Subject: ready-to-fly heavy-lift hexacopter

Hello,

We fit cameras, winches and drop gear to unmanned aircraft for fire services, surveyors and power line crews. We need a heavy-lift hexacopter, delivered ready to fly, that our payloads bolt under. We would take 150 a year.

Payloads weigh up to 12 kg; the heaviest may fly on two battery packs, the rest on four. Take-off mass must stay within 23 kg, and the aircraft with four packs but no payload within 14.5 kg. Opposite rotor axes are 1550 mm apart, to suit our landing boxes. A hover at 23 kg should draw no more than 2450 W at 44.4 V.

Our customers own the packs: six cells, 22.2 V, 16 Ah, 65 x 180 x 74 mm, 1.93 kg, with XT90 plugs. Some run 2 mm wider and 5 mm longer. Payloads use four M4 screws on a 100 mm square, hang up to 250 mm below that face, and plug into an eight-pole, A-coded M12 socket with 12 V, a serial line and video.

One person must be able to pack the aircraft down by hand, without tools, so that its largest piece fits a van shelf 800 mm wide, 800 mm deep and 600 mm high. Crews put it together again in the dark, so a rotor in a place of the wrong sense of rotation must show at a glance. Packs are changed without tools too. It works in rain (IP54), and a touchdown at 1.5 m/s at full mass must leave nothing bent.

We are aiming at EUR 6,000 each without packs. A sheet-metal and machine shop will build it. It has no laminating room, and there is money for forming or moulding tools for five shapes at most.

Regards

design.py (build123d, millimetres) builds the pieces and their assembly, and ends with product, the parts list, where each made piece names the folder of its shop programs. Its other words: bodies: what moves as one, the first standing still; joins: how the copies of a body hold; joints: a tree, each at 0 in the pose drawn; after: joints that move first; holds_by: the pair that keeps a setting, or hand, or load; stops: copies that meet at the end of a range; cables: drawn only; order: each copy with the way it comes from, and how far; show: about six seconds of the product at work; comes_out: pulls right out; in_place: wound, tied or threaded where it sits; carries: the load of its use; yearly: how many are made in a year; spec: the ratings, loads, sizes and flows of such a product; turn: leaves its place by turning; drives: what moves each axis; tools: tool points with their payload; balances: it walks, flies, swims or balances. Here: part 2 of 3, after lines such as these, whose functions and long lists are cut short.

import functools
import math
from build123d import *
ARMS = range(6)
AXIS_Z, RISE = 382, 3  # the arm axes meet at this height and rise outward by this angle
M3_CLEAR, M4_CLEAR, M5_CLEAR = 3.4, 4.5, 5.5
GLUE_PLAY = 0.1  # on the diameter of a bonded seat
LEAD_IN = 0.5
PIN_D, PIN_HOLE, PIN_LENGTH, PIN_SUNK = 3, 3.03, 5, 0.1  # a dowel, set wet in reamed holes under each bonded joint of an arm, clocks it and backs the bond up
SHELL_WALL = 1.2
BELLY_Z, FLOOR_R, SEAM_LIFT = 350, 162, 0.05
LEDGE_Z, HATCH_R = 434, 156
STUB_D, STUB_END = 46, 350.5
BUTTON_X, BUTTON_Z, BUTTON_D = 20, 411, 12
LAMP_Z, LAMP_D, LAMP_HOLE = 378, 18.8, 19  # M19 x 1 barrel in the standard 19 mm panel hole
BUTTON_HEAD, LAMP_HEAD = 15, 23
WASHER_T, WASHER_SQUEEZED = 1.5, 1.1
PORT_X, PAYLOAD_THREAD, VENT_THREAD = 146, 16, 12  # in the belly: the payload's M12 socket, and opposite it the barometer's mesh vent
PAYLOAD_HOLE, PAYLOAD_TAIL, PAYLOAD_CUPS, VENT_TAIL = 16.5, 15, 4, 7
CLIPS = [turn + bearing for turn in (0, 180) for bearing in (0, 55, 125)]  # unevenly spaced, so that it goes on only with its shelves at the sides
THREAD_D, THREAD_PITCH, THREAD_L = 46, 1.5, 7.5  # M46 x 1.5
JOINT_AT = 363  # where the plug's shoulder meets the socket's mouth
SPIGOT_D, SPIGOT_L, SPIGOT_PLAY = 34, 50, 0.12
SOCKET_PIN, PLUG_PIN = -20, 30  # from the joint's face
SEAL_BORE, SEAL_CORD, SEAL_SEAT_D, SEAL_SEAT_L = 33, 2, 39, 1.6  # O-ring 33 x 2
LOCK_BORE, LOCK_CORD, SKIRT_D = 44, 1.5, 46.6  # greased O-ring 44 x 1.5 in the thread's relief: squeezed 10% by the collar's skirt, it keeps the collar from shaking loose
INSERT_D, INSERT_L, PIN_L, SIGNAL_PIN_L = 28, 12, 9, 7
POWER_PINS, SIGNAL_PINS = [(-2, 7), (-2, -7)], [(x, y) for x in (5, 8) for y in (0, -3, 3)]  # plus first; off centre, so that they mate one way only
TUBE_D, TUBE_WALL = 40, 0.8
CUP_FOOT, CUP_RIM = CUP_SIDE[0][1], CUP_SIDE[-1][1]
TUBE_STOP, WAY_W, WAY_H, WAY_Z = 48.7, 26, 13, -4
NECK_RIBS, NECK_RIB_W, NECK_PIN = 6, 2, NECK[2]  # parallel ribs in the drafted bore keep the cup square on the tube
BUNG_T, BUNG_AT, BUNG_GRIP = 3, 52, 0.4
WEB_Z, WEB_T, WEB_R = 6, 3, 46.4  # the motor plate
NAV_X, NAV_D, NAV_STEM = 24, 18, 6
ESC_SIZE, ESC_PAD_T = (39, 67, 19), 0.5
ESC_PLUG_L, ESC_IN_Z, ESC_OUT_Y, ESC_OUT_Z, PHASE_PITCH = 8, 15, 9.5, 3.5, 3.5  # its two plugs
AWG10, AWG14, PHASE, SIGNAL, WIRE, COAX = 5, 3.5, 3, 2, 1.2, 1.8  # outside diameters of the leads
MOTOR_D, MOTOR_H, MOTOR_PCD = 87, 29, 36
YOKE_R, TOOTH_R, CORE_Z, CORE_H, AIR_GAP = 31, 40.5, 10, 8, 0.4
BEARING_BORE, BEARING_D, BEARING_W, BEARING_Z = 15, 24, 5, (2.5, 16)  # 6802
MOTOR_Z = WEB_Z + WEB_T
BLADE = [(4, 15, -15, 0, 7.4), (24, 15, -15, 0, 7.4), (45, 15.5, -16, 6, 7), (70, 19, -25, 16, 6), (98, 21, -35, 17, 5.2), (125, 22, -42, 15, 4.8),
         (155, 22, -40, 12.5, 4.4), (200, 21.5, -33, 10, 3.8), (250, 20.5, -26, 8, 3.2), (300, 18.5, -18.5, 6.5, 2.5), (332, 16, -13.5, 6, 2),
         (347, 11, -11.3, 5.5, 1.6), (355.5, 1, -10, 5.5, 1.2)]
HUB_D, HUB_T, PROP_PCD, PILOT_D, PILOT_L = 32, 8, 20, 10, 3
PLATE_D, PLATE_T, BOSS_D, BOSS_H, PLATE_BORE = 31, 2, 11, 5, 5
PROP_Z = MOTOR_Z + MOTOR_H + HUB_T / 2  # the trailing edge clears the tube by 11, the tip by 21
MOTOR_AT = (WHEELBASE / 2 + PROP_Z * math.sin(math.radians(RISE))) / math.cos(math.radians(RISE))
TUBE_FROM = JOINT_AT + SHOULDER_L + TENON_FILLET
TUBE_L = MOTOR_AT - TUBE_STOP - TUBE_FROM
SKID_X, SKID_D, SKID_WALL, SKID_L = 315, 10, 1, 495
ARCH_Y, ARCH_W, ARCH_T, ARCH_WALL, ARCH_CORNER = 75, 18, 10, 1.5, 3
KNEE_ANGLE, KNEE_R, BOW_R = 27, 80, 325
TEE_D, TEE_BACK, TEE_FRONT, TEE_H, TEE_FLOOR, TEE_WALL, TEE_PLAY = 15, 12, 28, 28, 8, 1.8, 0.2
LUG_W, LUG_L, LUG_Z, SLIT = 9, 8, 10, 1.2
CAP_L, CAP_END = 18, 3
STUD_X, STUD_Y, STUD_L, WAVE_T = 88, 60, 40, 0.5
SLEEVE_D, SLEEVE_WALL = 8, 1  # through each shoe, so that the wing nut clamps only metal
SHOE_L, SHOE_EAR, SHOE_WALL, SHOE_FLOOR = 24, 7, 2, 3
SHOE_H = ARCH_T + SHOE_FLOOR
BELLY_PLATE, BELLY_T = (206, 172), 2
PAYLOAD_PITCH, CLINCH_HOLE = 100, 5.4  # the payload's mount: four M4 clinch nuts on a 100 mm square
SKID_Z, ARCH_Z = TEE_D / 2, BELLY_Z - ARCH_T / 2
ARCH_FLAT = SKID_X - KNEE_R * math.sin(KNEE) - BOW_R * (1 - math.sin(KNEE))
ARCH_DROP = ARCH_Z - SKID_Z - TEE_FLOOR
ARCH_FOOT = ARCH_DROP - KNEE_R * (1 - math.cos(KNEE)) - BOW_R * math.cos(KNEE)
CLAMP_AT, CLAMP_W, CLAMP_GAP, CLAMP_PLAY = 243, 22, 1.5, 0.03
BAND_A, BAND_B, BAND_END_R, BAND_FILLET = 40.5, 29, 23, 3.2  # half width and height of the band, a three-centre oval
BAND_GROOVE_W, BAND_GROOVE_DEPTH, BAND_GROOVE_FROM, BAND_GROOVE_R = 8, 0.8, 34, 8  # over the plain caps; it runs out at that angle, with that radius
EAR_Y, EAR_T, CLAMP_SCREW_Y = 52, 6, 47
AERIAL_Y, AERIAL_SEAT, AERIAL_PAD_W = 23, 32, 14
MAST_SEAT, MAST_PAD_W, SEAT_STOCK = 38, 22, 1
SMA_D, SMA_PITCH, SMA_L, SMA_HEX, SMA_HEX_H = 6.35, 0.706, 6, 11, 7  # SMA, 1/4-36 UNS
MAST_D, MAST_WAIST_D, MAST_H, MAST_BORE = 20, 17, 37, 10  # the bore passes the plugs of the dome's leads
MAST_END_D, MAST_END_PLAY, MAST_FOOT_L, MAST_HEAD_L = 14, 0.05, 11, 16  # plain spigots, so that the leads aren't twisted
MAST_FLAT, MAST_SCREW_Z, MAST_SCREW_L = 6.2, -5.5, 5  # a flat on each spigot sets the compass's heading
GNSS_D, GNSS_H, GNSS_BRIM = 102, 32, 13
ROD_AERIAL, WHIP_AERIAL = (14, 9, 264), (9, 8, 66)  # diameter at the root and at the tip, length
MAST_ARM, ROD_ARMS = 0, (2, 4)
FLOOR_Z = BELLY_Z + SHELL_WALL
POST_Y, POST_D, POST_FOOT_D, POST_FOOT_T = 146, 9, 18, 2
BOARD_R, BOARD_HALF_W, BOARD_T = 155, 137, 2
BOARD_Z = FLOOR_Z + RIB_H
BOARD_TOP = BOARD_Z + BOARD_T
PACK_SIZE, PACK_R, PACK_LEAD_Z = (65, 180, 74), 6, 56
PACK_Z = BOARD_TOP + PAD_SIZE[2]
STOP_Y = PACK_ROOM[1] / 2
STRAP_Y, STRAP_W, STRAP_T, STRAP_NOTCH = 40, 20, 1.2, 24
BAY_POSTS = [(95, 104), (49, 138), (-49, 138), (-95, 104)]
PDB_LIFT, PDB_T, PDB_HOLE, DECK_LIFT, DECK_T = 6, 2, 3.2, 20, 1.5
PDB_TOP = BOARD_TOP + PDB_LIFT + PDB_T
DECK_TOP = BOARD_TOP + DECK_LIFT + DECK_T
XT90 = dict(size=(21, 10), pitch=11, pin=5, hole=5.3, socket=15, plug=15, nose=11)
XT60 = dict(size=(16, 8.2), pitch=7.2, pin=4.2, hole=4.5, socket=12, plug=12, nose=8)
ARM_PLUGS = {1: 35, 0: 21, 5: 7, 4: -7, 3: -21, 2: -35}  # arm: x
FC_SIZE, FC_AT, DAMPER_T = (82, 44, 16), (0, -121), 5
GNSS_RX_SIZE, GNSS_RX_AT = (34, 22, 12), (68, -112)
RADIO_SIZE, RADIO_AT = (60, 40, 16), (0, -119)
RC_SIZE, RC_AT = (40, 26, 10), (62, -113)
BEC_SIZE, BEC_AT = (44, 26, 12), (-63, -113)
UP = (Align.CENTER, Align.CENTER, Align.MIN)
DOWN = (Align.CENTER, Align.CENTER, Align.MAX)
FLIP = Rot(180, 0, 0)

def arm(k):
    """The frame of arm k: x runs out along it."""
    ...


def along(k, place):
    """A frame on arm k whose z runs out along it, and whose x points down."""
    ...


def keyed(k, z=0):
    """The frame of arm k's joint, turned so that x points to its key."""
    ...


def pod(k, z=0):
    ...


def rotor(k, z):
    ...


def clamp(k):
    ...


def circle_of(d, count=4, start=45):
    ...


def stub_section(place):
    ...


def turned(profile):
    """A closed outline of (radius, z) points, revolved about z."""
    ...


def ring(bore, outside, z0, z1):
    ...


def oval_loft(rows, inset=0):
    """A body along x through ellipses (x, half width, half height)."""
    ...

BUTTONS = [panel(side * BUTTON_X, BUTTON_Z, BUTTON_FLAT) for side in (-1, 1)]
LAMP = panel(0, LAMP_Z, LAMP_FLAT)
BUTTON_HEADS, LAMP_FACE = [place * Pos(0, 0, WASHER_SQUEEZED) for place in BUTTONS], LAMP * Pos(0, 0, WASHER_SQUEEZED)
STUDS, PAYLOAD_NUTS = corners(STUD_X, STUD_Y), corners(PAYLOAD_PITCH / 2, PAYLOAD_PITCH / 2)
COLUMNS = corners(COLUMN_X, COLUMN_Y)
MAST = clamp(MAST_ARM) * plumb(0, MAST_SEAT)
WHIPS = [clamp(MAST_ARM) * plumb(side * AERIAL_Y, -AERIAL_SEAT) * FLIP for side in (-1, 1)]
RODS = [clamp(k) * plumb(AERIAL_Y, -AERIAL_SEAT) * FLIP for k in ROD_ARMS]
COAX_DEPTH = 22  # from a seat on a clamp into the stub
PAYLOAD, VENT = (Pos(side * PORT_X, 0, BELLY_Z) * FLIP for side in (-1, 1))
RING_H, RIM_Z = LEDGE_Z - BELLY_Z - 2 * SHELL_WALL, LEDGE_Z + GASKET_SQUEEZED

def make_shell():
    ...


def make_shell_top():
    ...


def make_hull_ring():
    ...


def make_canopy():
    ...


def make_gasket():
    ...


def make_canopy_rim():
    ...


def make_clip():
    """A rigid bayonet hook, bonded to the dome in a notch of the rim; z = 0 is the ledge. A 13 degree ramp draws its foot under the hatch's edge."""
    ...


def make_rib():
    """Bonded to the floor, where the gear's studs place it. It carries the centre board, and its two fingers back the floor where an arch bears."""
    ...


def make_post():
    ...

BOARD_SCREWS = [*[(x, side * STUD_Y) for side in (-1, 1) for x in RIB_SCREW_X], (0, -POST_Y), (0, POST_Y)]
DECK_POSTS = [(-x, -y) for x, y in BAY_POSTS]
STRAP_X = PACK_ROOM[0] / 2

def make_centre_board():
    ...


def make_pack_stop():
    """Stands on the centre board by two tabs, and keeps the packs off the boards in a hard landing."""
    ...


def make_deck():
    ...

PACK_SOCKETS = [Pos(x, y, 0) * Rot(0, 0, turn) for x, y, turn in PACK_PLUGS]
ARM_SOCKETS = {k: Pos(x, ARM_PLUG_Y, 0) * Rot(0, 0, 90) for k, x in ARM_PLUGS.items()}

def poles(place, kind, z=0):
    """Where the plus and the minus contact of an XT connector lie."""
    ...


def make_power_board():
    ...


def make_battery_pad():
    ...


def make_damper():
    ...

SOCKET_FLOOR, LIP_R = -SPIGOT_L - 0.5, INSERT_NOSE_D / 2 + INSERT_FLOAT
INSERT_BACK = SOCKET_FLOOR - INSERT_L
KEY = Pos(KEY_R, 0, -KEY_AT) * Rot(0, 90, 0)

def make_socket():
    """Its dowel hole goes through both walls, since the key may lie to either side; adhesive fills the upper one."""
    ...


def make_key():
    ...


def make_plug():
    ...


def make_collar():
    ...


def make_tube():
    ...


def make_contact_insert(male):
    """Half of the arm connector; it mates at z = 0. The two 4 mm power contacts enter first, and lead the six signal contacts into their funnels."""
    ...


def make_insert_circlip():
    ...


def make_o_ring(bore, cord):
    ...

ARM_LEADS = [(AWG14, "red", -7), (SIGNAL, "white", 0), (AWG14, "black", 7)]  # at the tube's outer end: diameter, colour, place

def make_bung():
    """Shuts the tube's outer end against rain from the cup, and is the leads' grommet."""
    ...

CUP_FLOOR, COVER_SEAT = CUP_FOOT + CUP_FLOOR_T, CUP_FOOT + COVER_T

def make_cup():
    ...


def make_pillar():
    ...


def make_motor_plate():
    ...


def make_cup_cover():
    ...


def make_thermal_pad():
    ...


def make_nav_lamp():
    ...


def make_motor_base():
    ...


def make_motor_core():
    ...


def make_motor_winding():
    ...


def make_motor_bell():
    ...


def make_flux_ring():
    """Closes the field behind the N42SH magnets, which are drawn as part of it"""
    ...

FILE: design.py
def make_bearing_ring(outer):
    with BuildPart() as race:
        add(ring(18, BEARING_D, 0, BEARING_W) if outer else ring(BEARING_BORE, 17.9, 0, BEARING_W))
    return race.part


def make_circlip():
    with BuildPart() as circlip:
        with BuildSketch():
            with Locations((-0.4, 0)):
                Circle(9)
            with Locations((8.4, -2), (8.4, 2)):
                Circle(1.6)
                Circle(0.7, mode=Mode.SUBTRACT)
            Circle(BEARING_BORE / 2 - 0.35, mode=Mode.SUBTRACT)
            Rectangle(12, 1.2, align=(Align.MIN, Align.CENTER), mode=Mode.SUBTRACT)
        extrude(amount=-1)
    return circlip.part


def blade_section(x, leading, trailing, angle, thickness, hand):
    """An aerofoil that grows out of the flat root."""
    foil, points = min(angle / 5.5, 1) * min(x / BLADE[3][0], 1), []
    for n in range(16):
        c, s = math.cos(n * math.pi / 8), math.sin(n * math.pi / 8)
        y = (leading + trailing) / 2 + (leading - trailing) / 2 * c
        z = thickness / 2 * math.copysign(abs(s) ** (0.6 + 0.4 * foil), s) * (1 + 0.45 * foil * c) + 0.03 * foil * (leading - trailing) * s * s
        points.append(Vector(x, hand * y, z + y * math.tan(math.radians(angle))))
    return Wire([Edge.make_spline(points, periodic=True, parameters=list(range(17)))])


def make_propeller(hand):
    """hand: 1 turns anticlockwise seen from above, -1 clockwise."""
    blade = Solid.make_loft([blade_section(*row, hand) for row in BLADE])
    with BuildPart() as propeller:
        Cylinder(HUB_D / 2, HUB_T)
        with PolarLocations(0, 2):
            add(blade)
        Hole(PILOT_D / 2 + 0.02)
        with Locations(*circle_of(PROP_PCD)):
            Hole(3.2 / 2)
    return propeller.part


PLATE_TOP = [(BOSS_D / 2 - 1, PLATE_T + BOSS_H), (BOSS_D / 2, PLATE_T + BOSS_H - 1), (BOSS_D / 2, PLATE_T), (PLATE_D / 2 - LEAD_IN, PLATE_T), (PLATE_D / 2, PLATE_T - LEAD_IN)]
PLATE_UNDER = [(PILOT_D / 2 - LEAD_IN, -PILOT_L), (PILOT_D / 2 - 0.05, LEAD_IN - PILOT_L), (PILOT_D / 2 - 0.05, 0), (PLATE_D / 2, 0)]


def make_prop_plate():
    with BuildPart() as plate:
        add(turned([(0, PLATE_T + BOSS_H), *PLATE_TOP, *reversed(PLATE_UNDER), (0, -PILOT_L)]))
        Hole(PLATE_BORE / 2)
        with Locations(*circle_of(PROP_PCD)):
            Hole(M3_CLEAR / 2)
    return plate.part


# ---------------------------------------------------------------- landing gear
def make_arch():
    with BuildPart() as arch:
        with BuildLine(Plane.XZ) as path:
            Line((0, 0), (ARCH_FLAT, 0))
            knee = JernArc((ARCH_FLAT, 0), (1, 0), KNEE_R, -KNEE_ANGLE)
            RadiusArc(knee @ 1, (SKID_X, ARCH_FOOT - ARCH_DROP), BOW_R)
            Line((SKID_X, ARCH_FOOT - ARCH_DROP), (SKID_X, -ARCH_DROP))
        with BuildSketch(Plane.YZ):
            RectangleRounded(ARCH_W, ARCH_T, ARCH_CORNER)
            RectangleRounded(ARCH_W - 2 * ARCH_WALL, ARCH_T - 2 * ARCH_WALL, ARCH_CORNER - ARCH_WALL, mode=Mode.SUBTRACT)
        sweep(path=path.wire())
        mirror(about=Plane.YZ)
    return arch.part


def make_shoe():
    """Bonded round an arch. The stud passes through a sleeve in its ear, so the arch is neither drilled nor squeezed."""
    reach = ARCH_Y - STUD_Y
    with BuildPart() as shoe:
        with BuildSketch():
            with Locations((0, -SHOE_EAR)):
                RectangleRounded(SHOE_L, SHOE_EAR + reach + ARCH_W / 2 + SHOE_WALL, 1.5, align=(Align.CENTER, Align.MIN))
            Circle((SLEEVE_D + TEE_PLAY) / 2, mode=Mode.SUBTRACT)
        extrude(amount=-SHOE_H)
        with BuildSketch(Plane.YZ):
            with Locations((reach, 0)):
                RectangleRounded(ARCH_W + TEE_PLAY, 2 * ARCH_T, ARCH_CORNER)
        extrude(amount=SHOE_L, both=True, mode=Mode.SUBTRACT)
    return shoe.part


def make_shoe_sleeve():
    with BuildPart() as sleeve:
        add(ring(SLEEVE_D - 2 * SLEEVE_WALL, SLEEVE_D, 0, SHOE_H))
    return sleeve.part


TEE_SCREW = Pos(LUG_W / 2, TEE_FRONT - LUG_L / 2, LUG_Z) * Rot(0, 90, 0)


def make_tee():
    """Bonded on an arch's foot; its slit sleeve clamps the skid."""
    with BuildPart() as tee:
        with BuildSketch(Plane.XZ.offset(TEE_BACK)):
            Circle(TEE_D / 2)
        extrude(amount=-TEE_BACK - TEE_FRONT)
        with BuildSketch():
            RectangleRounded(ARCH_T + 2 * (TEE_PLAY + TEE_WALL), ARCH_W + 2 * (TEE_PLAY + TEE_WALL), ARCH_CORNER + TEE_WALL)
        extrude(amount=TEE_H)
        chamfer(tee.faces().sort_by(Axis.Z)[-1].edges(), 0.6)
        with Locations((0, TEE_FRONT - LUG_L / 2, 0)):
            Box(LUG_W, LUG_L, LUG_Z + LUG_L / 2, align=UP)
        fillet(tee.edges().filter_by(Axis.X).filter_by(lambda edge: abs(edge.center().Z - LUG_Z - LUG_L / 2) < 0.01), 3)
        with BuildSketch(Plane.XY.offset(TEE_FLOOR)):
            RectangleRounded(ARCH_T + TEE_PLAY, ARCH_W + TEE_PLAY, ARCH_CORNER)
        extrude(amount=TEE_H, mode=Mode.SUBTRACT)
        Cylinder((SKID_D + TEE_PLAY) / 2, 2 * TEE_FRONT, rotation=(90, 0, 0), mode=Mode.SUBTRACT)
        with Locations((0, TEE_FRONT, 0)):
            Box(SLIT, 2 * (TEE_FRONT - TEE_BACK - 1), TEE_H, align=UP, mode=Mode.SUBTRACT)
        with Locations(TEE_SCREW):
            Cylinder(M3_CLEAR / 2, LUG_W, align=DOWN, mode=Mode.SUBTRACT)
    return tee.part


def make_skid():
    with BuildPart() as skid:
        with BuildSketch():
            Circle(SKID_D / 2)
            Circle(SKID_D / 2 - SKID_WALL, mode=Mode.SUBTRACT)
        extrude(amount=SKID_L / 2, both=True)
    return skid.part


def make_skid_cap():
    with BuildPart() as cap:
        with Locations((0, 0, CAP_END)):
            Cylinder(TEE_D / 2, CAP_L, align=DOWN)
        fillet(cap.edges().sort_by(Axis.Z)[-1], 4)
        chamfer(cap.edges().sort_by(Axis.Z)[0], 1.5)
        Cylinder(SKID_D / 2 - 0.25, CAP_L, align=DOWN, mode=Mode.SUBTRACT)
    return cap.part


def make_belly_plate():
    with BuildPart() as plate:
        with BuildSketch():
            RectangleRounded(*BELLY_PLATE, 8)
            with Locations(*STUDS):
                Circle(M5_CLEAR / 2, mode=Mode.SUBTRACT)
            with Locations(*PAYLOAD_NUTS):
                Circle(CLINCH_HOLE / 2, mode=Mode.SUBTRACT)
        extrude(amount=BELLY_T)
    return plate.part


# ---------------------------------------------------------------- stub clamps; x along the arm, each half drawn above the split
def band_oval(out=0, start=0):
    """The band's three-centre oval, or a curve that far outside it, from an angle above the split on one side to the same on the other."""
    end_x = BAND_A - BAND_END_R
    crown_r = (end_x ** 2 + BAND_B ** 2 - BAND_END_R ** 2) / (2 * (BAND_B - BAND_END_R))
    first, meet = (Vector(end_x, 0) + Vector(BAND_END_R + out, 0).rotate(Axis.Z, angle) for angle in (start, math.degrees(math.atan2(crown_r - BAND_B, end_x))))
    with BuildLine(mode=Mode.PRIVATE) as oval:
        RadiusArc(first, meet, -BAND_END_R - out)
        ThreePointArc(meet, (0, BAND_B + out), (-meet.X, meet.Y))
        RadiusArc((-meet.X, meet.Y), (-first.X, first.Y), -BAND_END_R - out)
    return oval.wire()


def band_outline(pads, pad_w, pad_top):
    """Half of a clamp from the split up: the oval with two ears, and pads at the given places."""
    oval, split_z = band_oval(), CLAMP_GAP / 2
    with BuildSketch() as outline:
        with BuildLine():
            add(oval)
            Line((-BAND_A, 0), (BAND_A, 0))
        make_face()
        Rectangle(2 * EAR_Y, split_z + EAR_T, align=(Align.CENTER, Align.MIN))
        for y in pads:
            with Locations((y, 0)):
                Rectangle(pad_w, pad_top, align=(Align.CENTER, Align.MIN))
        Rectangle(3 * EAR_Y, CLAMP_GAP, mode=Mode.SUBTRACT)
        fillet([v for v in outline.vertices() if abs(v.Y - split_z - EAR_T) < 0.01 and abs(v.X) < EAR_Y - 1], BAND_FILLET)
        if pads:
            fillet([v for v in outline.vertices() if v.Y < pad_top - 0.1 and any(abs(abs(v.X - y) - pad_w / 2) < 0.01 for y in pads)], BAND_FILLET)
    return outline.sketch


CLAMP_HALVES = {  # pads, their width, the height of their seats, which way the seats lean, the hole in them
    "cap": ((), 0, 0, 0, 0),
    "mast cap": ((0,), MAST_PAD_W, MAST_SEAT, 1, MAST_END_D),
    "rod saddle": ((-AERIAL_Y,), AERIAL_PAD_W, AERIAL_SEAT, -1, SMA_D),
    "whip saddle": ((-AERIAL_Y, AERIAL_Y), AERIAL_PAD_W, AERIAL_SEAT, -1, SMA_D),
}


def clamp_seats(kind):
    pads, _, seat, lean, _ = CLAMP_HALVES[kind]
    return [Pos(0, y, seat) * Rot(0, lean * RISE, 0) for y in pads]


MAST_SCREW = Pos(MAST_FLAT + MAST_SCREW_L, 0, MAST_SCREW_Z) * Rot(0, 90, 0)
BAND_GROOVE = band_oval(BAND_GROOVE_R - BAND_GROOVE_DEPTH, BAND_GROOVE_FROM)


def make_clamp_half(kind):
    pads, pad_w, seat, lean, bore = CLAMP_HALVES[kind]
    with BuildPart() as half:
        extrude(Plane.YZ * band_outline(pads, pad_w, seat + SEAT_STOCK), amount=CLAMP_W / 2, both=True)
        add(oval_loft([(x, *stub_section(CLAMP_AT + x)) for x in (-CLAMP_W, CLAMP_W)], -CLAMP_PLAY), mode=Mode.SUBTRACT)
        with Locations((0, -CLAMP_SCREW_Y, 0), (0, CLAMP_SCREW_Y, 0)):
            Cylinder((4 if lean < 0 else M4_CLEAR) / 2, 2 * EAR_T, align=UP, mode=Mode.SUBTRACT)  # the saddles are tapped M4
        for place in clamp_seats(kind):
            with Locations(place):
                Box(2 * CLAMP_W, 2 * pad_w, 5, align=UP, mode=Mode.SUBTRACT)
                Cylinder(bore / 2, COAX_DEPTH, align=DOWN, mode=Mode.SUBTRACT)
        if kind == "mast cap":
            with Locations(clamp_seats(kind)[0] * MAST_SCREW):
                Cylinder(4 / 2, 2 * MAST_SCREW_L, mode=Mode.SUBTRACT)  # tapped M4
        if kind == "cap":
            with BuildSketch(Plane.YZ):
                SlotArc(BAND_GROOVE, 2 * BAND_GROOVE_R)
            extrude(amount=BAND_GROOVE_W / 2, both=True, mode=Mode.SUBTRACT)
    return half.part


MAST_END_R, MAST_TOP = (MAST_END_D - MAST_END_PLAY) / 2, MAST_H + MAST_HEAD_L
MAST_FOOT = [(MAST_END_R - LEAD_IN, -MAST_FOOT_L), (MAST_END_R, LEAD_IN - MAST_FOOT_L), (MAST_END_R, 0), (MAST_D / 2, 0)]
MAST_SHANK = [(MAST_D / 2, MAST_H - 3), (MAST_WAIST_D / 2, MAST_H - 9), (MAST_WAIST_D / 2, 16), (MAST_D / 2, 6)]
MAST_HEAD = [(MAST_END_R - LEAD_IN, MAST_TOP), (MAST_END_R, MAST_TOP - LEAD_IN), (MAST_END_R, MAST_H), (MAST_D / 2, MAST_H)]
MAST_FLATS = [(-MAST_FOOT_L, -1), (MAST_H + 1, MAST_TOP)]


def make_mast():
    with BuildPart() as mast:
        add(turned([(0, MAST_TOP), *MAST_HEAD, *MAST_SHANK, *reversed(MAST_FOOT), (0, -MAST_FOOT_L)]))
        Hole(MAST_BORE / 2)
        for z0, z1 in MAST_FLATS:
            with Locations((MAST_FLAT, 0, z0)):
                Box(MAST_D, MAST_D, z1 - z0, align=(Align.MIN, Align.CENTER, Align.MIN), mode=Mode.SUBTRACT)
    return mast.part


def make_gnss_antenna():
    r, bore, depth = GNSS_D / 2, (MAST_END_D + GLUE_PLAY) / 2, MAST_HEAD_L + 2
    with BuildPart() as antenna:
        with BuildSketch(Plane.XZ):
            with BuildLine():
                Spline((MAST_D / 2 + 2, 0), (0.7 * r, 4), (r, GNSS_BRIM), (0.7 * r, GNSS_H - 6), (0, GNSS_H), tangents=[(1, 0), (-1, 0)])
                Polyline((0, GNSS_H), (0, depth), (bore, depth), (bore, 0), (MAST_D / 2 + 2, 0))
            make_face()
        revolve(axis=Axis.Z)
        with Locations((MAST_FLAT + GLUE_PLAY / 2, 0, 2)):
            Box(2, MAST_END_D, depth, align=(Align.MIN, Align.CENTER, Align.MIN))  # the flat in its socket
    return antenna.part


def make_aerial_socket():
    with BuildPart() as socket:
        with BuildSketch():
            RegularPolygon(SMA_HEX / 2, 6, major_radius=False)
        extrude(amount=SMA_HEX_H)
        with Locations((0, 0, -SMA_L)):
            Cylinder(SMA_D / 2, SMA_HEX_H + 2 * SMA_L, align=UP)
    return socket.part


def make_aerial(root_d, tip_d, length):
    with BuildPart() as aerial:
        Cone(root_d / 2, tip_d / 2, length, align=UP)
        fillet(aerial.edges().filter_by(GeomType.CIRCLE).sort_by(Axis.Z)[-1], tip_d / 4)
        Cylinder(SMA_D / 2, SMA_L + 1, align=UP, mode=Mode.SUBTRACT)
    return aerial.part


# ---------------------------------------------------------------- bought electrics
def make_case(size, corner=3, fins=0, ports=()):
    """A cased unit, with cooling fins or sockets in its top."""
    with BuildPart() as case:
        with BuildSketch():
            RectangleRounded(size[0], size[1], corner)
        extrude(amount=size[2])
        chamfer(case.faces().sort_by(Axis.Z)[-1].edges(), 0.8)
        if fins:
            with Locations((0, 0, size[2])):
                with GridLocations(0, (size[1] - 8) / fins, 1, fins):
                    Box(size[0] - 6, 2.5, 2.5, align=DOWN, mode=Mode.SUBTRACT)
        for x, y in ports:
            with Locations((x, y, size[2])):
                Box(7, 4.5, 2, align=UP)  # a latched plug in its socket
    return case.part


def make_controller():
    """The plugs on its two faces are drawn mated, as part of it"""
    with BuildPart() as controller:
        add(make_case(ESC_SIZE, 4, fins=10))
        with Locations((-ESC_SIZE[0] / 2, 0, ESC_IN_Z)):
            Box(ESC_PLUG_L, 20, 6, align=(Align.MAX, Align.CENTER, Align.CENTER))
        with Locations((ESC_SIZE[0] / 2, ESC_OUT_Y, ESC_OUT_Z)):
            Box(ESC_PLUG_L, 12, 5.6, align=(Align.MIN, Align.CENTER, Align.CENTER))
    return controller.part


def make_pack():
    with BuildPart() as pack:
        Box(*PACK_SIZE, align=UP)
        fillet(pack.edges(), PACK_R)
    return pack.part


def make_strap():
    w, h = 2 * PACK_SIZE[0], PACK_Z + PACK_SIZE[2] - BOARD_Z
    with BuildSketch() as inside:
        Polygon((-STRAP_X, 0), (STRAP_X, 0), (STRAP_X, BOARD_T), (w, h), (-w, h), (-STRAP_X, BOARD_T), align=None)
        fillet(inside.vertices().group_by(Axis.Y)[-1], PACK_R)
    with BuildPart() as strap:
        with BuildSketch(Plane.XZ):
            add(inside.sketch)
            offset(amount=STRAP_T)
            add(inside.sketch, mode=Mode.SUBTRACT)
        extrude(amount=STRAP_W / 2, both=True)
    return strap.part


def xt_outline(kind, inset=0):
    """The keyed section of an XT connector: square at plus, bevelled at minus."""
    with BuildSketch() as outline:
        Rectangle(kind["size"][0] - 2 * inset, kind["size"][1] - 2 * inset)
        chamfer(outline.vertices().group_by(Axis.X)[-1], 2.5 - inset / 2)
    return outline.sketch


def make_xt_socket(kind):
    with BuildPart() as socket:
        extrude(xt_outline(kind), amount=kind["socket"])
        extrude(Plane.XY.offset(kind["socket"]) * xt_outline(kind, 1), amount=-kind["nose"], mode=Mode.SUBTRACT)
        with Locations(*poles(Location(), kind, -PDB_T - 1.5)):
            Cylinder(kind["pin"] / 2, PDB_T + kind["socket"], align=UP)
    return socket.part


def make_xt_plug(kind):
    with BuildPart() as plug:
        extrude(xt_outline(kind), amount=kind["plug"])
        extrude(xt_outline(kind, 1), amount=0.5 - kind["nose"])
        with Locations(*poles(Location(), kind)):
            Cylinder(kind["pin"] / 2, kind["nose"], align=DOWN, mode=Mode.SUBTRACT)
    return plug.part


PANEL_DEPTH, BARREL_L, TAB_X, TAB_L, NUT_T = 15, 10, 2.5, 4, 3


def make_panel_fitting(barrel, head, height):
    """A push button or a lamp with a threaded barrel and two solder tabs."""
    with BuildPart() as fitting:
        Cylinder(head / 2, height, align=UP)
        fillet(fitting.edges().sort_by(Axis.Z)[-1], 0.7 * height)
        Cylinder(barrel / 2, BARREL_L, align=DOWN)
        Cylinder(barrel / 2 - 1, PANEL_DEPTH, align=DOWN)
        with Locations((-TAB_X, 0, -PANEL_DEPTH), (TAB_X, 0, -PANEL_DEPTH)):
            Box(0.5, 2.2, TAB_L, align=DOWN)
    return fitting.part


def make_button():
    with BuildPart() as button:
        add(make_panel_fitting(BUTTON_D, BUTTON_HEAD, 1.5))
        Cylinder(9 / 2, 2.2, align=UP)
    return button.part


def make_payload_socket():
    """M12, A-coded, eight poles: two each for 12 V, ground, the serial line and video."""
    poles = [(0, 0), *circle_of(5.5, 7, 0)]
    with BuildPart() as socket:
        Cylinder(20 / 2, 4, align=UP)
        chamfer(socket.edges().sort_by(Axis.Z)[-1], 0.4)
        Cylinder(PAYLOAD_THREAD / 2, PAYLOAD_TAIL, align=DOWN)
        add(ring(8.4, 12, -5, 4), mode=Mode.SUBTRACT)
        with Locations(*[(x, y, 4) for x, y in poles]):
            Cylinder(0.8 / 2, 9, align=DOWN, mode=Mode.SUBTRACT)
        with Locations(*[(x, y, -PAYLOAD_TAIL) for x, y in poles]):
            Cylinder(1.2 / 2, PAYLOAD_CUPS, align=DOWN)
    return socket.part


def make_vent():
    """The barometer's static port. Air passes freely by the slots under its cap, and a mesh across its bore that isn't drawn"""
    with BuildPart() as vent:
        with BuildSketch():
            RegularPolygon(16 / 2, 6, major_radius=False)
        extrude(amount=6)
        chamfer(vent.faces().sort_by(Axis.Z)[-1].edges(), 0.6)
        Cylinder(VENT_THREAD / 2, VENT_TAIL, align=DOWN)
        with Locations((0, 0, 4.5)):
            Cylinder(7 / 2, VENT_TAIL + 4.5, align=DOWN, mode=Mode.SUBTRACT)
            with PolarLocations(0, 3, 30):
                Box(20, 3, 1.5, align=DOWN, mode=Mode.SUBTRACT)
    return vent.part


# ---------------------------------------------------------------- standard parts
def make_screw(d, length, head_d, head_h, key, button=True):
    with BuildPart() as screw:
        Cylinder(head_d / 2, head_h, align=UP)
        fillet(screw.edges().sort_by(Axis.Z)[-1], 0.8 * head_h if button else 0.1 * d)
        Cylinder(d / 2, length, align=DOWN)
        chamfer(screw.edges().sort_by(Axis.Z)[0], 0.12 * d)
        with BuildSketch(Plane.XY.offset(head_h)):
            RegularPolygon(key / 2, 6, major_radius=False)
        extrude(amount=-0.6 * head_h, mode=Mode.SUBTRACT)
    return screw.part


def make_washer(bore, outside, thickness):
    with BuildPart() as washer:
        add(ring(bore, outside, 0, thickness))
    return washer.part


def make_rod(d, length):
    with BuildPart() as rod:
        Cylinder(d / 2, length, align=DOWN)
        chamfer(rod.edges().filter_by(GeomType.CIRCLE), 0.1 * d)
    return rod.part


def make_dowel():
    with BuildPart() as dowel:
        Cylinder(PIN_D / 2, PIN_LENGTH, align=UP)
        chamfer(dowel.edges().filter_by(GeomType.CIRCLE), 0.3)
    return dowel.part


def make_set_screw(d, length, key):
    with BuildPart() as screw:
        add(make_rod(d, length))
        with BuildSketch():
            RegularPolygon(key / 2, 6, major_radius=False)
        extrude(amount=-key, mode=Mode.SUBTRACT)
    return screw.part


def make_clinch_nut():
    with BuildPart() as nut:
        add(ring(4, 7.9, 0, 2))
        add(ring(4, CLINCH_HOLE, -0.9, 0))
    return nut.part


def make_nut(d, flats, height):
    with BuildPart() as nut:
        with BuildSketch():
            RegularPolygon(flats / 2, 6, major_radius=False)
            Circle(d / 2, mode=Mode.SUBTRACT)
        extrude(amount=height)
    return nut.part


def make_lock_nut():
    with BuildPart() as nut:
        add(make_nut(3, 5.5, 2.4))
        add(ring(3, 5.2, 2.4, 4))
    return nut.part


WING_NUT_H = 8


def make_wing_nut():
    with BuildPart() as nut:
        Cone(5, 4, WING_NUT_H, align=UP)  # the nylon insert is in its crown
        with BuildSketch(Plane.XZ) as wings:
            Polygon((3, 2.3), (4.6, 2.3), (12.5, 8), (12.5, 13), (7, 13), (3, 6.5), align=None)
            fillet(wings.vertices().group_by(Axis.Y)[-1], 2)
            mirror(about=Plane.YZ)
        extrude(amount=1, both=True)
        Hole(5 / 2)
    return nut.part


STANDOFF_STUD = 6


def make_standoff(length):
    with BuildPart() as standoff:
        with BuildSketch():
            RegularPolygon(5.5 / 2, 6, major_radius=False)
        extrude(amount=length)
        Cylinder(3 / 2, STANDOFF_STUD, align=DOWN)
        with Locations((0, 0, length)):
            Cylinder(3 / 2, min(length - 1, 8), align=DOWN, mode=Mode.SUBTRACT)
    return standoff.part


FC_PORTS = [(x, y) for y in (-14, 0, 14) for x in (-33, -22, -11, 11, 22, 33)]
PANEL_NUT_Z = -SHELL_WALL - 0.1 - NUT_T
TEES = [Rot(0, 0, turn) * Pos(-SKID_X, y, SKID_Z) for turn in (0, 180) for y in (-ARCH_Y, ARCH_Y)]
SKIDS = [Pos(side * SKID_X, 0, SKID_Z) * Rot(90, 0, 0) for side in (-1, 1)]
CLAMPED = (MAST_ARM, *ROD_ARMS)
BELLY_PLATE_Z = BELLY_Z - SHOE_H - BELLY_T
RIBS = [Rot(0, 0, turn) * Pos(0, STUD_Y, FLOOR_Z) for turn in (180, 0)]
DOWELS = [(JOINT_AT + SOCKET_PIN, STUB_D / 2), (JOINT_AT + PLUG_PIN, TUBE_D / 2), (MOTOR_AT + NECK_PIN[0], NECK_PIN[2])]  # place along the arm, depth under its axis

if __name__ == "__main__":
    clip, rib, post, battery_pad, pack, strap = make_clip(), make_rib(), make_post(), make_battery_pad(), make_pack(), make_strap()
    socket, plug, collar, tube, seal, key = make_socket(), make_plug(), make_collar(), make_tube(), make_o_ring(SEAL_BORE, SEAL_CORD), make_key()
    lock_ring, bung, pack_stop, shoe, wave_washer = make_o_ring(LOCK_BORE, LOCK_CORD), make_bung(), make_pack_stop(), make_shoe(), make_washer(5.3, 10, WAVE_T)
    socket_insert, plug_insert, insert_circlip = make_contact_insert(False), make_contact_insert(True), make_insert_circlip()
    dowel, pillar, shoe_sleeve, clinch_nut = make_dowel(), make_pillar(), make_shoe_sleeve(), make_clinch_nut()
    cup, motor_plate, cup_cover, thermal_pad, nav_lamp = make_cup(), make_motor_plate(), make_cup_cover(), make_thermal_pad(), make_nav_lamp()
    esc = make_controller()
    motor_base, motor_core, motor_winding, motor_bell = make_motor_base(), make_motor_core(), make_motor_winding(), make_motor_bell()
    flux_ring, outer_ring, inner_ring, circlip = make_flux_ring(), make_bearing_ring(True), make_bearing_ring(False), make_circlip()
    propeller_cw, propeller_ccw, prop_plate = make_propeller(-1), make_propeller(1), make_prop_plate()
    arch, tee, skid, skid_cap, stud, wing_nut = make_arch(), make_tee(), make_skid(), make_skid_cap(), make_screw(5, STUD_L, 9.5, 2.75, 3), make_wing_nut()
    clamp_cap, rod_saddle = make_clamp_half("cap"), make_clamp_half("rod saddle")
    aerial_socket, rod_aerial, whip_aerial = make_aerial_socket(), make_aerial(*ROD_AERIAL), make_aerial(*WHIP_AERIAL)
    pack_socket, pack_plug, lead_socket, lead_plug = make_xt_socket(XT90), make_xt_plug(XT90), make_xt_socket(XT60), make_xt_plug(XT60)
    button, button_seal, button_nut = make_button(), make_washer(BUTTON_D, BUTTON_HEAD, WASHER_T), make_nut(BUTTON_D, 14, NUT_T)
    short_standoff, long_standoff = make_standoff(PDB_LIFT), make_standoff(DECK_LIFT)
    m3x6, m3x8, m3x16 = make_screw(3, 6, 5.7, 1.65, 2), make_screw(3, 8, 5.7, 1.65, 2), make_screw(3, 16, 5.7, 1.65, 2)
    m4x10, m4x10_cap, m4x14 = make_screw(4, 10, 7.6, 2.2, 2.5), make_screw(4, 10, 7, 4, 3, False), make_screw(4, 14, 7, 4, 3, False)
    m3x14, lock_nut = make_screw(3, 14, 5.7, 1.65, 2), make_lock_nut()
    on_pdb = Pos(0, 0, PDB_TOP)
    assembly = Compound(children=[
        make_shell(),  # Shell-1
        make_shell_top(),  # Shell top-1
        Pos(0, 0, FLOOR_Z) * make_hull_ring(),  # Hull ring-1
        make_canopy(),  # Canopy-1

        Pos(0, 0, RIM_Z) * make_canopy_rim(),  # Canopy rim-1
        Pos(0, 0, LEDGE_Z) * make_gasket(),  # Canopy gasket-1
        *[Rot(0, 0, bearing) * Pos(0, 0, LEDGE_Z) * clip for bearing in CLIPS],  # Canopy clip
        *[place * rib for place in RIBS],  # Floor rib
        *[Pos(0, side * POST_Y, FLOOR_Z) * post for side in (-1, 1)],  # Floor post
        Pos(0, 0, BOARD_Z) * make_centre_board(),  # Centre board-1
        *[Pos(x, y, BOARD_TOP) * m4x10 for x, y in BOARD_SCREWS],  # Board screw
        *[Pos(0, side * STUD_Y, BOARD_TOP) * battery_pad for side in (-1, 1)],  # Battery pad
        *[Rot(0, 0, turn) * Pos(0, -STOP_Y, BOARD_TOP) * Rot(90, 0, 0) * pack_stop for turn in (0, 180)],  # Pack stop
        *[Pos((n - 1.5) * PACK_SIZE[0], 0, PACK_Z) * pack for n in range(4)],  # Battery
        *[Pos(0, side * STRAP_Y, BOARD_Z) * strap for side in (-1, 1)],  # Battery strap
        *[Pos(x, y, BOARD_TOP) * short_standoff for x, y in BAY_POSTS],  # Short standoff
        *[Pos(x, y, BOARD_TOP) * long_standoff for x, y in DECK_POSTS],  # Long standoff
        *[Pos(x, y, BOARD_Z) * FLIP * lock_nut for x, y in (*BAY_POSTS, *DECK_POSTS)],  # Standoff nut
        Pos(0, 0, PDB_TOP - PDB_T) * make_power_board(),  # Power board-1
        *[on_pdb * Pos(x, y, 0) * m3x6 for x, y in BAY_POSTS],  # Bay screw
        *[on_pdb * place * pack_socket for place in PACK_SOCKETS],  # Battery socket
        *[on_pdb * place * Pos(0, 0, XT90["socket"]) * pack_plug for place in PACK_SOCKETS],  # Battery plug
        *[on_pdb * ARM_SOCKETS[k] * lead_socket for k in ARMS],  # Lead socket
        *[on_pdb * ARM_SOCKETS[k] * Pos(0, 0, XT60["socket"]) * lead_plug for k in ARMS],  # Lead plug
        Pos(*RADIO_AT, BOARD_TOP) * make_case(RADIO_SIZE, fins=6),  # Video radio-1
        Pos(*RC_AT, BOARD_TOP) * make_case(RC_SIZE),  # Control receiver-1
        Pos(*BEC_AT, BOARD_TOP) * make_case(BEC_SIZE, fins=4),  # Regulator-1
        Pos(0, 0, DECK_TOP - DECK_T) * Rot(0, 0, 180) * make_deck(),  # Avionics deck-1
        *[Pos(x, y, DECK_TOP) * m3x6 for x, y in DECK_POSTS],  # Bay screw
        Pos(*FC_AT, DECK_TOP) * make_damper(),  # Damping pad-1
        Pos(*FC_AT, DECK_TOP + DAMPER_T) * make_case(FC_SIZE, ports=FC_PORTS),  # Flight controller-1
        Pos(*GNSS_RX_AT, DECK_TOP) * make_case(GNSS_RX_SIZE),  # Satellite receiver-1
        *[place * button for place in BUTTON_HEADS],  # Button
        *[place * FLIP * button_seal for place in BUTTON_HEADS],  # Button seal
        *[place * Pos(0, 0, PANEL_NUT_Z) * button_nut for place in BUTTONS],  # Button nut
        LAMP_FACE * make_panel_fitting(LAMP_D, LAMP_HEAD, 4),  # Status lamp-1
        LAMP_FACE * FLIP * make_washer(LAMP_D, LAMP_HEAD, WASHER_T),  # Lamp seal-1
        LAMP * Pos(0, 0, PANEL_NUT_Z) * make_nut(LAMP_D, 22, NUT_T),  # Lamp nut-1
        PAYLOAD * make_payload_socket(),  # Payload socket-1
        PAYLOAD * Pos(0, 0, -SHELL_WALL - NUT_T) * Rot(0, 0, 30) * make_nut(PAYLOAD_THREAD, 19, NUT_T),  # Payload socket nut-1
        VENT * make_vent(),  # Vent-1
        VENT * Pos(0, 0, -SHELL_WALL - NUT_T) * make_nut(VENT_THREAD, 15, NUT_T),  # Vent nut-1
        *[keyed(k) * socket for k in ARMS],  # Arm socket
        *[keyed(k) * KEY * key for k in ARMS],  # Arm key
        *[keyed(k, -THREAD_L - LOCK_CORD) * lock_ring for k in ARMS],  # Collar lock ring
        *[keyed(k, SOCKET_FLOOR) * FLIP * socket_insert for k in ARMS],  # Socket contacts
        *[keyed(k, INSERT_BACK) * insert_circlip for k in ARMS],  # Contact circlip
        *[keyed(k) * plug for k in ARMS],  # Arm plug
        *[keyed(k, -SPIGOT_L) * plug_insert for k in ARMS],  # Plug contacts
        *[keyed(k, -SEAL_SEAT_L / 2) * seal for k in ARMS],  # Arm seal
        *[arm(k) * Pos(place, 0, PIN_SUNK - depth) * dowel for k in ARMS for place, depth in DOWELS],  # Arm dowel
        *[along(k, JOINT_AT) * collar for k in ARMS],  # Collar
        *[along(k, TUBE_FROM) * tube for k in ARMS],  # Arm tube
        *[along(k, MOTOR_AT - BUNG_AT - BUNG_T) * bung for k in ARMS],  # Tube bung
        *[pod(k) * cup for k in ARMS],  # Motor cup
        *[pod(k, COVER_SEAT) * Pos(x, y, 0) * pillar for k in ARMS for x, y in COLUMNS],  # Motor pillar
        *[pod(k, WEB_Z) * motor_plate for k in ARMS],  # Motor plate
        *[pod(k, MOTOR_Z) * Pos(x, y, 0) * m3x8 for k in ARMS for x, y in COLUMNS],  # Plate screw
        *[pod(k, CUP_FOOT) * cup_cover for k in ARMS],  # Cup cover
        *[pod(k, CUP_FOOT) * Pos(x, y, 0) * FLIP * m3x8 for k in ARMS for x, y in COLUMNS],  # Cover screw
        *[pod(k, COVER_SEAT) * thermal_pad for k in ARMS],  # Thermal pad
        *[pod(k, COVER_SEAT + ESC_PAD_T) * esc for k in ARMS],  # Speed controller
        *[pod(k, CUP_FOOT) * Pos(NAV_X, 0, 0) * nav_lamp for k in ARMS],  # Position lamp
        *[pod(k, MOTOR_Z) * motor_base for k in ARMS],  # Motor base
        *[pod(k, MOTOR_Z + CORE_Z) * motor_core for k in ARMS],  # Motor core
        *[pod(k, MOTOR_Z + CORE_Z) * motor_winding for k in ARMS],  # Motor winding
        *[pod(k, MOTOR_Z + z) * outer_ring for k in ARMS for z in BEARING_Z],  # Bearing outer ring
        *[pod(k, MOTOR_Z + z) * inner_ring for k in ARMS for z in BEARING_Z],  # Bearing inner ring
        *[rotor(k, MOTOR_Z) * motor_bell for k in ARMS],  # Motor bell
        *[rotor(k, MOTOR_Z) * flux_ring for k in ARMS],  # Motor flux ring
        *[rotor(k, MOTOR_Z + BEARING_Z[0]) * circlip for k in ARMS],  # Motor circlip
        *[pod(k, WEB_Z) * Pos(x, y, 0) * FLIP * m4x10_cap for k in ARMS for x, y in circle_of(MOTOR_PCD)],  # Motor screw
        *[rotor(k, PROP_Z) * propeller_cw for k in ARMS[0::2]],  # Propeller CW
        *[rotor(k, PROP_Z) * propeller_ccw for k in ARMS[1::2]],  # Propeller CCW
        *[rotor(k, PROP_Z + HUB_T / 2) * prop_plate for k in ARMS],  # Propeller plate
        *[rotor(k, PROP_Z + HUB_T / 2 + PLATE_T) * Pos(x, y, 0) * m3x16 for k in ARMS for x, y in circle_of(PROP_PCD)],  # Propeller screw
        *[Pos(0, side * ARCH_Y, ARCH_Z) * arch for side in (-1, 1)],  # Arch
        *[Pos(x, y, BELLY_Z) * Rot(0, 0, 0 if y > 0 else 180) * shoe for x, y in STUDS],  # Arch shoe
        *[Pos(x, y, BELLY_Z - SHOE_H) * shoe_sleeve for x, y in STUDS],  # Shoe sleeve
        *[place * tee for place in TEES],  # Tee
        *[place * TEE_SCREW * m3x14 for place in TEES],  # Tee screw
        *[place * TEE_SCREW * Pos(0, 0, -LUG_W) * FLIP * Rot(0, 0, 30) * lock_nut for place in TEES],  # Tee nut
        *[place * skid for place in SKIDS],  # Skid
        *[place * end * Pos(0, 0, SKID_L / 2) * skid_cap for place in SKIDS for end in (Location(), FLIP)],  # Skid cap
        Pos(0, 0, BELLY_PLATE_Z) * make_belly_plate(),  # Belly plate-1
        *[Pos(x, y, BELLY_PLATE_Z + BELLY_T) * clinch_nut for x, y in PAYLOAD_NUTS],  # Payload nut
        *[Pos(x, y, BOARD_Z) * stud for x, y in STUDS],  # Gear stud
        *[Pos(x, y, BELLY_PLATE_Z) * FLIP * wave_washer for x, y in STUDS],  # Wave washer
        *[Pos(x, y, BELLY_PLATE_Z - WAVE_T) * FLIP * wing_nut for x, y in STUDS],  # Wing nut
        clamp(MAST_ARM) * make_clamp_half("mast cap"),  # Mast cap-1
        clamp(MAST_ARM) * FLIP * make_clamp_half("whip saddle"),  # Whip saddle-1
        *[clamp(k) * clamp_cap for k in ROD_ARMS],  # Clamp cap
        *[clamp(k) * FLIP * rod_saddle for k in ROD_ARMS],  # Rod saddle
        *[clamp(k) * Pos(0, side * CLAMP_SCREW_Y, CLAMP_GAP / 2 + EAR_T) * m4x14 for k in CLAMPED for side in (-1, 1)],  # Clamp screw
        MAST * make_mast(),  # Mast-1
        MAST * MAST_SCREW * make_set_screw(4, MAST_SCREW_L, 2),  # Mast screw-1
        MAST * Pos(0, 0, MAST_H) * make_gnss_antenna(),  # Satellite antenna-1
        *[place * aerial_socket for place in (*WHIPS, *RODS)],  # Aerial socket
        *[place * Pos(0, 0, SMA_HEX_H) * whip_aerial for place in WHIPS],  # Whip aerial
        *[place * Pos(0, 0, SMA_HEX_H) * rod_aerial for place in RODS],  # Rod aerial
    ])


# ---------------------------------------------------------------- harness
def at(place, x=0, y=0, z=0):
    return (place * Pos(x, y, z)).position


def way(place, x=0, y=0, z=0):
    return list(at(place, x, y, z) - place.position)


def lead(body, d, colour, route):
    """A lead along a route of straight runs, with each corner rounded as widely as its two runs allow, up to five diameters back."""
    route = [Vector(p) for p in route]
    runs = [b - a for a, b in zip(route, route[1:])]
    turns = [0, *[math.tan(math.radians(a.get_angle(b)) / 2) for a, b in zip(runs, runs[1:])], 0]
    through = [(route[0], runs[0])]
    for n in range(1, len(runs)):
        if turns[n] > 0.001:
            back = min(turns[n] * min(runs[n - 1].length / (turns[n - 1] + turns[n]), runs[n].length / (turns[n] + turns[n + 1])), 5 * d)
            through += [(route[n] - runs[n - 1].normalized() * back, runs[n - 1]), (route[n] + runs[n].normalized() * back, runs[n])]
    through.append((route[-1], runs[-1]))
    through = [stop for stop, after in zip(through, through[1:]) if (after[0] - stop[0]).length > 0.5] + through[-1:]
    return {"d": d, "finish": colour + " rubber", "through": [[body, list(spot), list(run.normalized())] for spot, run in through]}


def bearing(spot):
    return math.degrees(math.atan2(spot.Y, spot.X))


def round_hull(start, angle, radius, height):
    """A route between the ring and the hull's side, from a point to that angle, the short way round."""
    first, r0 = bearing(start), math.hypot(start.X, start.Y)
    turn = (angle - first + 180) % 360 - 180
    steps = max(round(abs(turn) / 20), 1)
    return [Vector(r0 + (radius - r0) * n / steps, 0, start.Z + (height - start.Z) * n / steps).rotate(Axis.Z, first + turn * n / steps) for n in range(steps + 1)]


def into_stub(start, k, radius, y, z):
    """A route along the hull to the mouth of stub k, and a little way out along it."""
    mouth = at(arm(k), radius, y, z)
    return [*round_hull(start, bearing(mouth), math.hypot(mouth.X, mouth.Y), mouth.Z), at(arm(k), radius + 45, y, z)]


def to_lane(spot, radius):
    """Where a lead that runs from that spot along y, through a window of the ring, reaches its lane."""
    return Vector(spot.X, math.copysign(math.sqrt(radius ** 2 - spot.X ** 2), spot.Y), spot.Z)


def by_lane(start, end, radius):
    """Out by one window, along the lane, and in by another."""
    first, last = (to_lane(spot, radius) if abs(spot.Y) > abs(spot.X) else Vector(-radius, spot.Y, spot.Z) for spot in (start, end))
    return [start, *round_hull(first, bearing(last), radius, last.Z), end]


def face_of(spot, size, base_z, dx=0, dy=0, shift=0):
    """The middle of a side of a cased unit, shifted along that side."""
    return Vector(spot[0] + dx * size[0] / 2 + abs(dy) * shift, spot[1] + dy * size[1] / 2 + abs(dx) * shift, base_z + size[2] / 2)


LANE_R = 172
COIL_R, COIL_FROM, COIL_L, COIL_TURNS = 13, TUBE_FROM + 75, 200, 2  # the spare length of the arm's leads
SOCKET_CUPS, PLUG_CUPS = INSERT_BACK - 4, INSERT_L + 4 - SPIGOT_L
FC_TOP, ESC_Z = DECK_TOP + DAMPER_T + FC_SIZE[2] + 2, COVER_SEAT + ESC_PAD_T
PORT_LIFT = 7
SENSE_PLUG, FEED_PLUG = (68, 128), (-68, 128)  # on the power board
FEED_POLES = (1.25, -1.25)  # plus and minus of the regulator's feed, along x from the plug's middle
SMALL_PLUG_H = 7


def port(n, lift=0):
    return Vector(FC_AT[0] + FC_PORTS[n][0], FC_AT[1] + FC_PORTS[n][1], FC_TOP + lift)


def battery_leads():
    top, z = PDB_TOP + XT90["socket"] + XT90["plug"], PACK_Z + PACK_LEAD_Z
    return [lead("frame", AWG10, colour, [(p.X, PACK_SIZE[1] / 2, z), (p.X, p.Y, z), (p.X, p.Y, top)])
            for place in PACK_SOCKETS for colour, p in zip(("red", "black"), poles(place, XT90))]


def contact(k, pin):
    """How far a contact of arm k lies to the left of the arm's axis, and above it."""
    return tuple((arm(k).inverse() * keyed(k) * Pos(*pin)).position)[1:]


def body_leads(k):
    """Power from the board by the rear window, and throttle from the flight controller by the front one, to the contacts in socket k."""
    far, side = (1, 0, 0, 1, 2, 2)[k], 1 if ARM_PLUGS[k] > 0 else -1
    leads, radius = [], LANE_R + 4 * far
    for colour, lift, pin, p in zip(("red", "black"), (16, 12), POWER_PINS, poles(ARM_SOCKETS[k], XT60, PDB_TOP + XT60["socket"] + XT60["plug"])):
        over = p + Vector(0, 0, lift)
        leads.append(lead("frame", AWG14, colour, [p, over, *into_stub(to_lane(over, radius), k, radius, *contact(k, pin)), at(keyed(k, SOCKET_CUPS), *pin)]))
    n, radius = 3 + (2 - far) if side > 0 else far, LANE_R + 3 * (2 - far) + 4
    return leads + [lead("frame", SIGNAL, "white", [port(n), port(n, PORT_LIFT), *into_stub(to_lane(port(n, PORT_LIFT), radius), k, LANE_R + 12, *contact(k, SIGNAL_PINS[0])),
                                                    at(keyed(k, SOCKET_CUPS), *SIGNAL_PINS[0])])]


def arm_leads(k):
    """From the plug's contacts through the tube to the controller, and from there to the motor and the lamp.
    A loose coil in the tube and a loop over the controller let the cup's cover come down far enough to pull its plugs."""
    body, p, edge, leads = f"arm {k + 1}", pod(k), ESC_SIZE[0] / 2, []
    plug, steps = edge + ESC_PLUG_L, 15
    for n, ((d, colour, y), pin) in enumerate(zip(ARM_LEADS, (POWER_PINS[0], SIGNAL_PINS[0], POWER_PINS[1]))):
        first, last = 90 * n, 360 * COIL_TURNS + 225 + 45 * n
        coil = [at(arm(k) * Rot(first + (last - first) * i / steps, 0, 0), COIL_FROM + COIL_L * i / steps, COIL_R) for i in range(steps + 1)]
        leads.append(lead(body, d, colour, [at(keyed(k, PLUG_CUPS), *pin), at(keyed(k, COIL_FROM - JOINT_AT - 30), *pin), *coil, at(arm(k), COIL_FROM + COIL_L + 30, y, WAY_Z),
                                            at(p, -44, y, WAY_Z), at(p, -plug - 5, y, ESC_Z + ESC_IN_Z), at(p, -plug, y, ESC_Z + ESC_IN_Z)]))
    low, high = ESC_Z + ESC_OUT_Z, ESC_Z + ESC_SIZE[2] + 3.5
    for y in (ESC_OUT_Y + n * PHASE_PITCH for n in (-1, 0, 1)):
        x = -math.sqrt((YOKE_R + 4) ** 2 - y ** 2)
        leads.append(lead(body, PHASE, "black", [at(p, plug, y, low), at(p, plug + 10, y, low), at(p, plug + 10, y, high), at(p, x, y, high), at(p, x, y, MOTOR_Z + CORE_Z - 4)]))
    return leads + [lead(body, WIRE, colour, [at(p, NAV_X, y, CUP_FOOT + 3), at(p, NAV_X, y, ESC_Z + 6), at(p, edge, y, ESC_Z + 6)]) for colour, y in (("red", -1), ("black", 1))]


def aerial_lead(place, k, foot, unit):
    """Coaxial lead from the front of a unit, along the hull and through a stub's wall, to a socket or up the mast."""
    seat = (arm(k).inverse() * place).position
    bend = at(place, z=-abs(seat.Z) + 6)
    return lead("frame", COAX, "grey", [unit, *into_stub(to_lane(unit, LANE_R), k, LANE_R + 6, seat.Y, math.copysign(6, seat.Z))[:-1], bend, at(place, z=foot)])


def front_of(spot, size, shift, base_z=BOARD_TOP):
    return face_of(spot, size, base_z, dy=-1, shift=shift)


def payload_leads():
    """12 V from the regulator, a serial line to the flight controller and video to the radio."""
    ends = [(WIRE, "red", front_of(BEC_AT, BEC_SIZE, -14), []), (WIRE, "black", front_of(BEC_AT, BEC_SIZE, -17), []),
            (SIGNAL, "blue", port(7, PORT_LIFT + 2), [port(7)]), (COAX, "grey", front_of(RADIO_AT, RADIO_SIZE, -6), [])]
    cups = [at(PAYLOAD, x, y, -PAYLOAD_TAIL - PAYLOAD_CUPS) for x, y in circle_of(5.5, 7, 0)[::2]]
    return [lead("frame", d, colour, [cup, *by_lane(cup + Vector(0, 0, 8 + 3 * n), end, LANE_R - 3), *last]) for n, (cup, (d, colour, end, last)) in enumerate(zip(cups, ends))]


def avionics_leads():
    low, up = PDB_TOP + SMALL_PLUG_H, Vector(0, 0, 9)
    leads = []
    for colour, dx in zip(("red", "black"), FEED_POLES):
        plug = Vector(FEED_PLUG[0] + dx, FEED_PLUG[1], low)
        leads.append(lead("frame", SIGNAL, colour, [plug, *by_lane(plug + up, front_of(BEC_AT, BEC_SIZE, dx - 9), LANE_R - dx)]))
    plug, over = Vector(*SENSE_PLUG, low), Vector(SENSE_PLUG[0] + 6, -SENSE_PLUG[1], FC_TOP - 5)
    leads.append(lead("frame", SIGNAL, "yellow", [plug, *by_lane(plug + up, over, LANE_R - 3), (over.X - 22, port(17).Y, FC_TOP + PORT_LIFT), port(17, PORT_LIFT), port(17)]))
    for colour, shift in (("red", -2), ("black", 2)):
        leads.append(lead("frame", WIRE, colour, [face_of(BEC_AT, BEC_SIZE, BOARD_TOP, dx=1, shift=shift), face_of(RADIO_AT, RADIO_SIZE, BOARD_TOP - 2, dx=-1, shift=shift + BEC_AT[1] - RADIO_AT[1])]))
    front = FC_AT[1] - FC_SIZE[1] / 2
    for start, n, y in ((front_of(BEC_AT, BEC_SIZE, 0), 6, front), (front_of(RC_AT, RC_SIZE, 1), 11, front), (front_of(RADIO_AT, RADIO_SIZE, 16), 9, front - 10)):
        leads.append(lead("frame", SIGNAL, "black", [start, (start.X, y, start.Z), (start.X, y, FC_TOP + PORT_LIFT + 2), port(n, PORT_LIFT + 2), port(n)]))
    for colour, side in (("red", Vector(0, -1, 0)), ("black", Vector(0, 1, 0))):
        start = Vector(*GNSS_RX_AT, DECK_TOP + GNSS_RX_SIZE[2]) + side
        leads.append(lead("frame", WIRE, colour, [start, (start.X, start.Y, FC_TOP + 14), port(16, 14) + side, port(16) + side]))
    for place, x in ((BUTTON_HEADS[0], -BUTTON_X), (BUTTON_HEADS[1], BUTTON_X), (LAMP_FACE, 0)):
        for colour, dx in (("red", -TAB_X), ("black", TAB_X)):
            end = front_of(FC_AT, FC_SIZE, x + dx, DECK_TOP + DAMPER_T)
            leads.append(lead("frame", WIRE, colour, [at(place, dx, 0, -PANEL_DEPTH - TAB_L), at(place, dx, 0, -PANEL_DEPTH - TAB_L - 6), end + Vector(0, -6, 0), end]))
    for y in (-1, 1):  # the dome's coaxial lead and its compass lead
        leads.append(aerial_lead(MAST * Pos(0, y, 0), MAST_ARM, MAST_TOP + 2, front_of(GNSS_RX_AT, GNSS_RX_SIZE, 10 + 2 * y, DECK_TOP)))
    leads += [aerial_lead(place, MAST_ARM, -SMA_L, front_of(RC_AT, RC_SIZE, shift)) for place, shift in zip(WHIPS, (13, 16))]
    leads += [aerial_lead(place, k, -SMA_L, front_of(RADIO_AT, RADIO_SIZE, shift)) for place, k, shift in zip(RODS, ROD_ARMS, (-22, -14))]
    return leads


# ---------------------------------------------------------------- the product
def copies(name, count, k=0):
    """The k-th set of count copies of a piece."""
    return [f"{name}-{k * count + n + 1}" for n in range(count)]


def of_arm(k, *names):
    return [f"{name}-{k + 1}" for name in names]


def propeller_of(k):
    return f"Propeller {'CCW' if k % 2 else 'CW'}-{k // 2 + 1}"


def made(folder, material, finish, **more):
    return {"folder": folder, "material": material, "finish": finish, **more}


def bought(name, material, finish, grams, **more):
    return {"bought": name, "material": material, "finish": finish, "grams": grams, **more}


def thread(male, d, pitch, z0, z1, spot=(0, 0)):
    return {"male": male, "d": d, "pitch": pitch, "from": [*spot, z0], "to": [*spot, z1]}


def put(names, place=Location(), x=0, y=0, z=0):
    """A step of assembly: the copies come from (x, y, z) of that frame."""
    move = Vector(way(place, x, y, z))
    return {"put": [names] if isinstance(names, str) else names, "from": list(move.normalized()), "travel": move.length}


def from_inside(name, place):
    """A nut that goes in by the hatch and then along its fitting."""
    return {"put": [name], "path": [way(place, z=-22), [0, 40, 0], [0, 0, 90]]}


def socket_steps(k):
    joint = keyed(k)
    return [{"group": f"socket {k + 1}", "steps": [{"put": of_arm(k, "Arm socket")}, put(of_arm(k, "Socket contacts"), joint, z=-25), put(of_arm(k, "Contact circlip"), joint, z=-15),
                                                   put(of_arm(k, "Arm key"), joint, x=12), put(of_arm(k, "Collar lock ring"), joint, z=15)]},
            put(f"@socket {k + 1}", joint, z=75), put(copies("Arm dowel", 3, k)[0], arm(k), z=-10)]


def arm_steps(k):
    joint, p, n, dowels = keyed(k), pod(k), k + 1, copies("Arm dowel", 3, k)
    motor = [*of_arm(k, "Motor base", "Motor core", "Motor winding", "Motor bell", "Motor flux ring", "Motor circlip"), *copies("Bearing outer ring", 2, k), *copies("Bearing inner ring", 2, k)]
    return [{"group": f"cover {n}", "steps": [{"put": of_arm(k, "Cup cover")}, put(of_arm(k, "Position lamp"), p, z=-10), put(of_arm(k, "Thermal pad"), p, z=10), put(of_arm(k, "Speed controller"), p, z=10)]},
            {"group": f"arm {n}", "steps": [
                {"put": of_arm(k, "Arm tube")}, put(of_arm(k, "Arm plug"), joint, z=-45), put(dowels[1], p, z=-10), put(of_arm(k, "Collar"), joint, z=TUBE_L + 25),
                put(of_arm(k, "Tube bung"), joint, z=15), put(of_arm(k, "Motor cup"), joint, z=45), put(dowels[2], p, z=-10),
                put(of_arm(k, "Plug contacts"), joint, z=-25), put(of_arm(k, "Arm seal"), joint, z=-65),
                put(copies("Motor pillar", 4, k), p, z=-40), put(of_arm(k, "Motor plate"), p, z=35), put(copies("Plate screw", 4, k), p, z=35), put(motor, p, z=35),
                put(copies("Motor screw", 4, k), p, z=-45), put(f"@cover {n}", p, z=-30), put(copies("Cover screw", 4, k), p, z=-15)]},
            put(f"@arm {n}", joint, z=ARM_PULL + 15)]


def propeller_steps(k):
    return [put(propeller_of(k), pod(k), z=30), put(of_arm(k, "Propeller plate"), pod(k), z=20), put(copies("Propeller screw", 4, k), pod(k), z=25)]


def clamp_steps(n, k, cap, saddle):
    return [put(cap, clamp(k), z=45), put(saddle, clamp(k), z=-45), put(copies("Clamp screw", 2, n), clamp(k), z=35)]


RED, BLACK, ANODISED = "#9c1a24 paint", "black paint", "#1d1d1f anodised"
ALUMINIUM, SHEET_ALLOY, STRONG_ALLOY = "aluminium 6061-T6", "aluminium 5052-H32", "aluminium 7075-T6"
JOINT_PLASTIC = "PBT-GF30"  # doesn't swell in the damp, so the spigot and the collar's thread keep their play
MOTOR = "brushless outrunner motor 8108, 100 KV, 12S, 31 A peak, 36 slots, 42 poles, two 6802 bearings"
ARM_CONNECTOR = "round connector insert 28 mm, 2 power contacts 60 A and 6 signal contacts, gilded, polarised, with key lug, "
COLLAR_OFF, ARM_PULL = 360 * (THREAD_L / THREAD_PITCH + 0.25), SPIGOT_L + 5
RATED_TORQUE, PEAK_TORQUE, TOP_RPM, PEAK_THRUST = 1.6, 2.5, 3700, 80  # hover at 23 kg asks 1.3 N m and 38 N of each rotor
DRY_GRAMS, PACK_GRAMS = 8730, 1930

product = {
    "name": "Heavy-lift hexacopter",
    "yearly": 150,
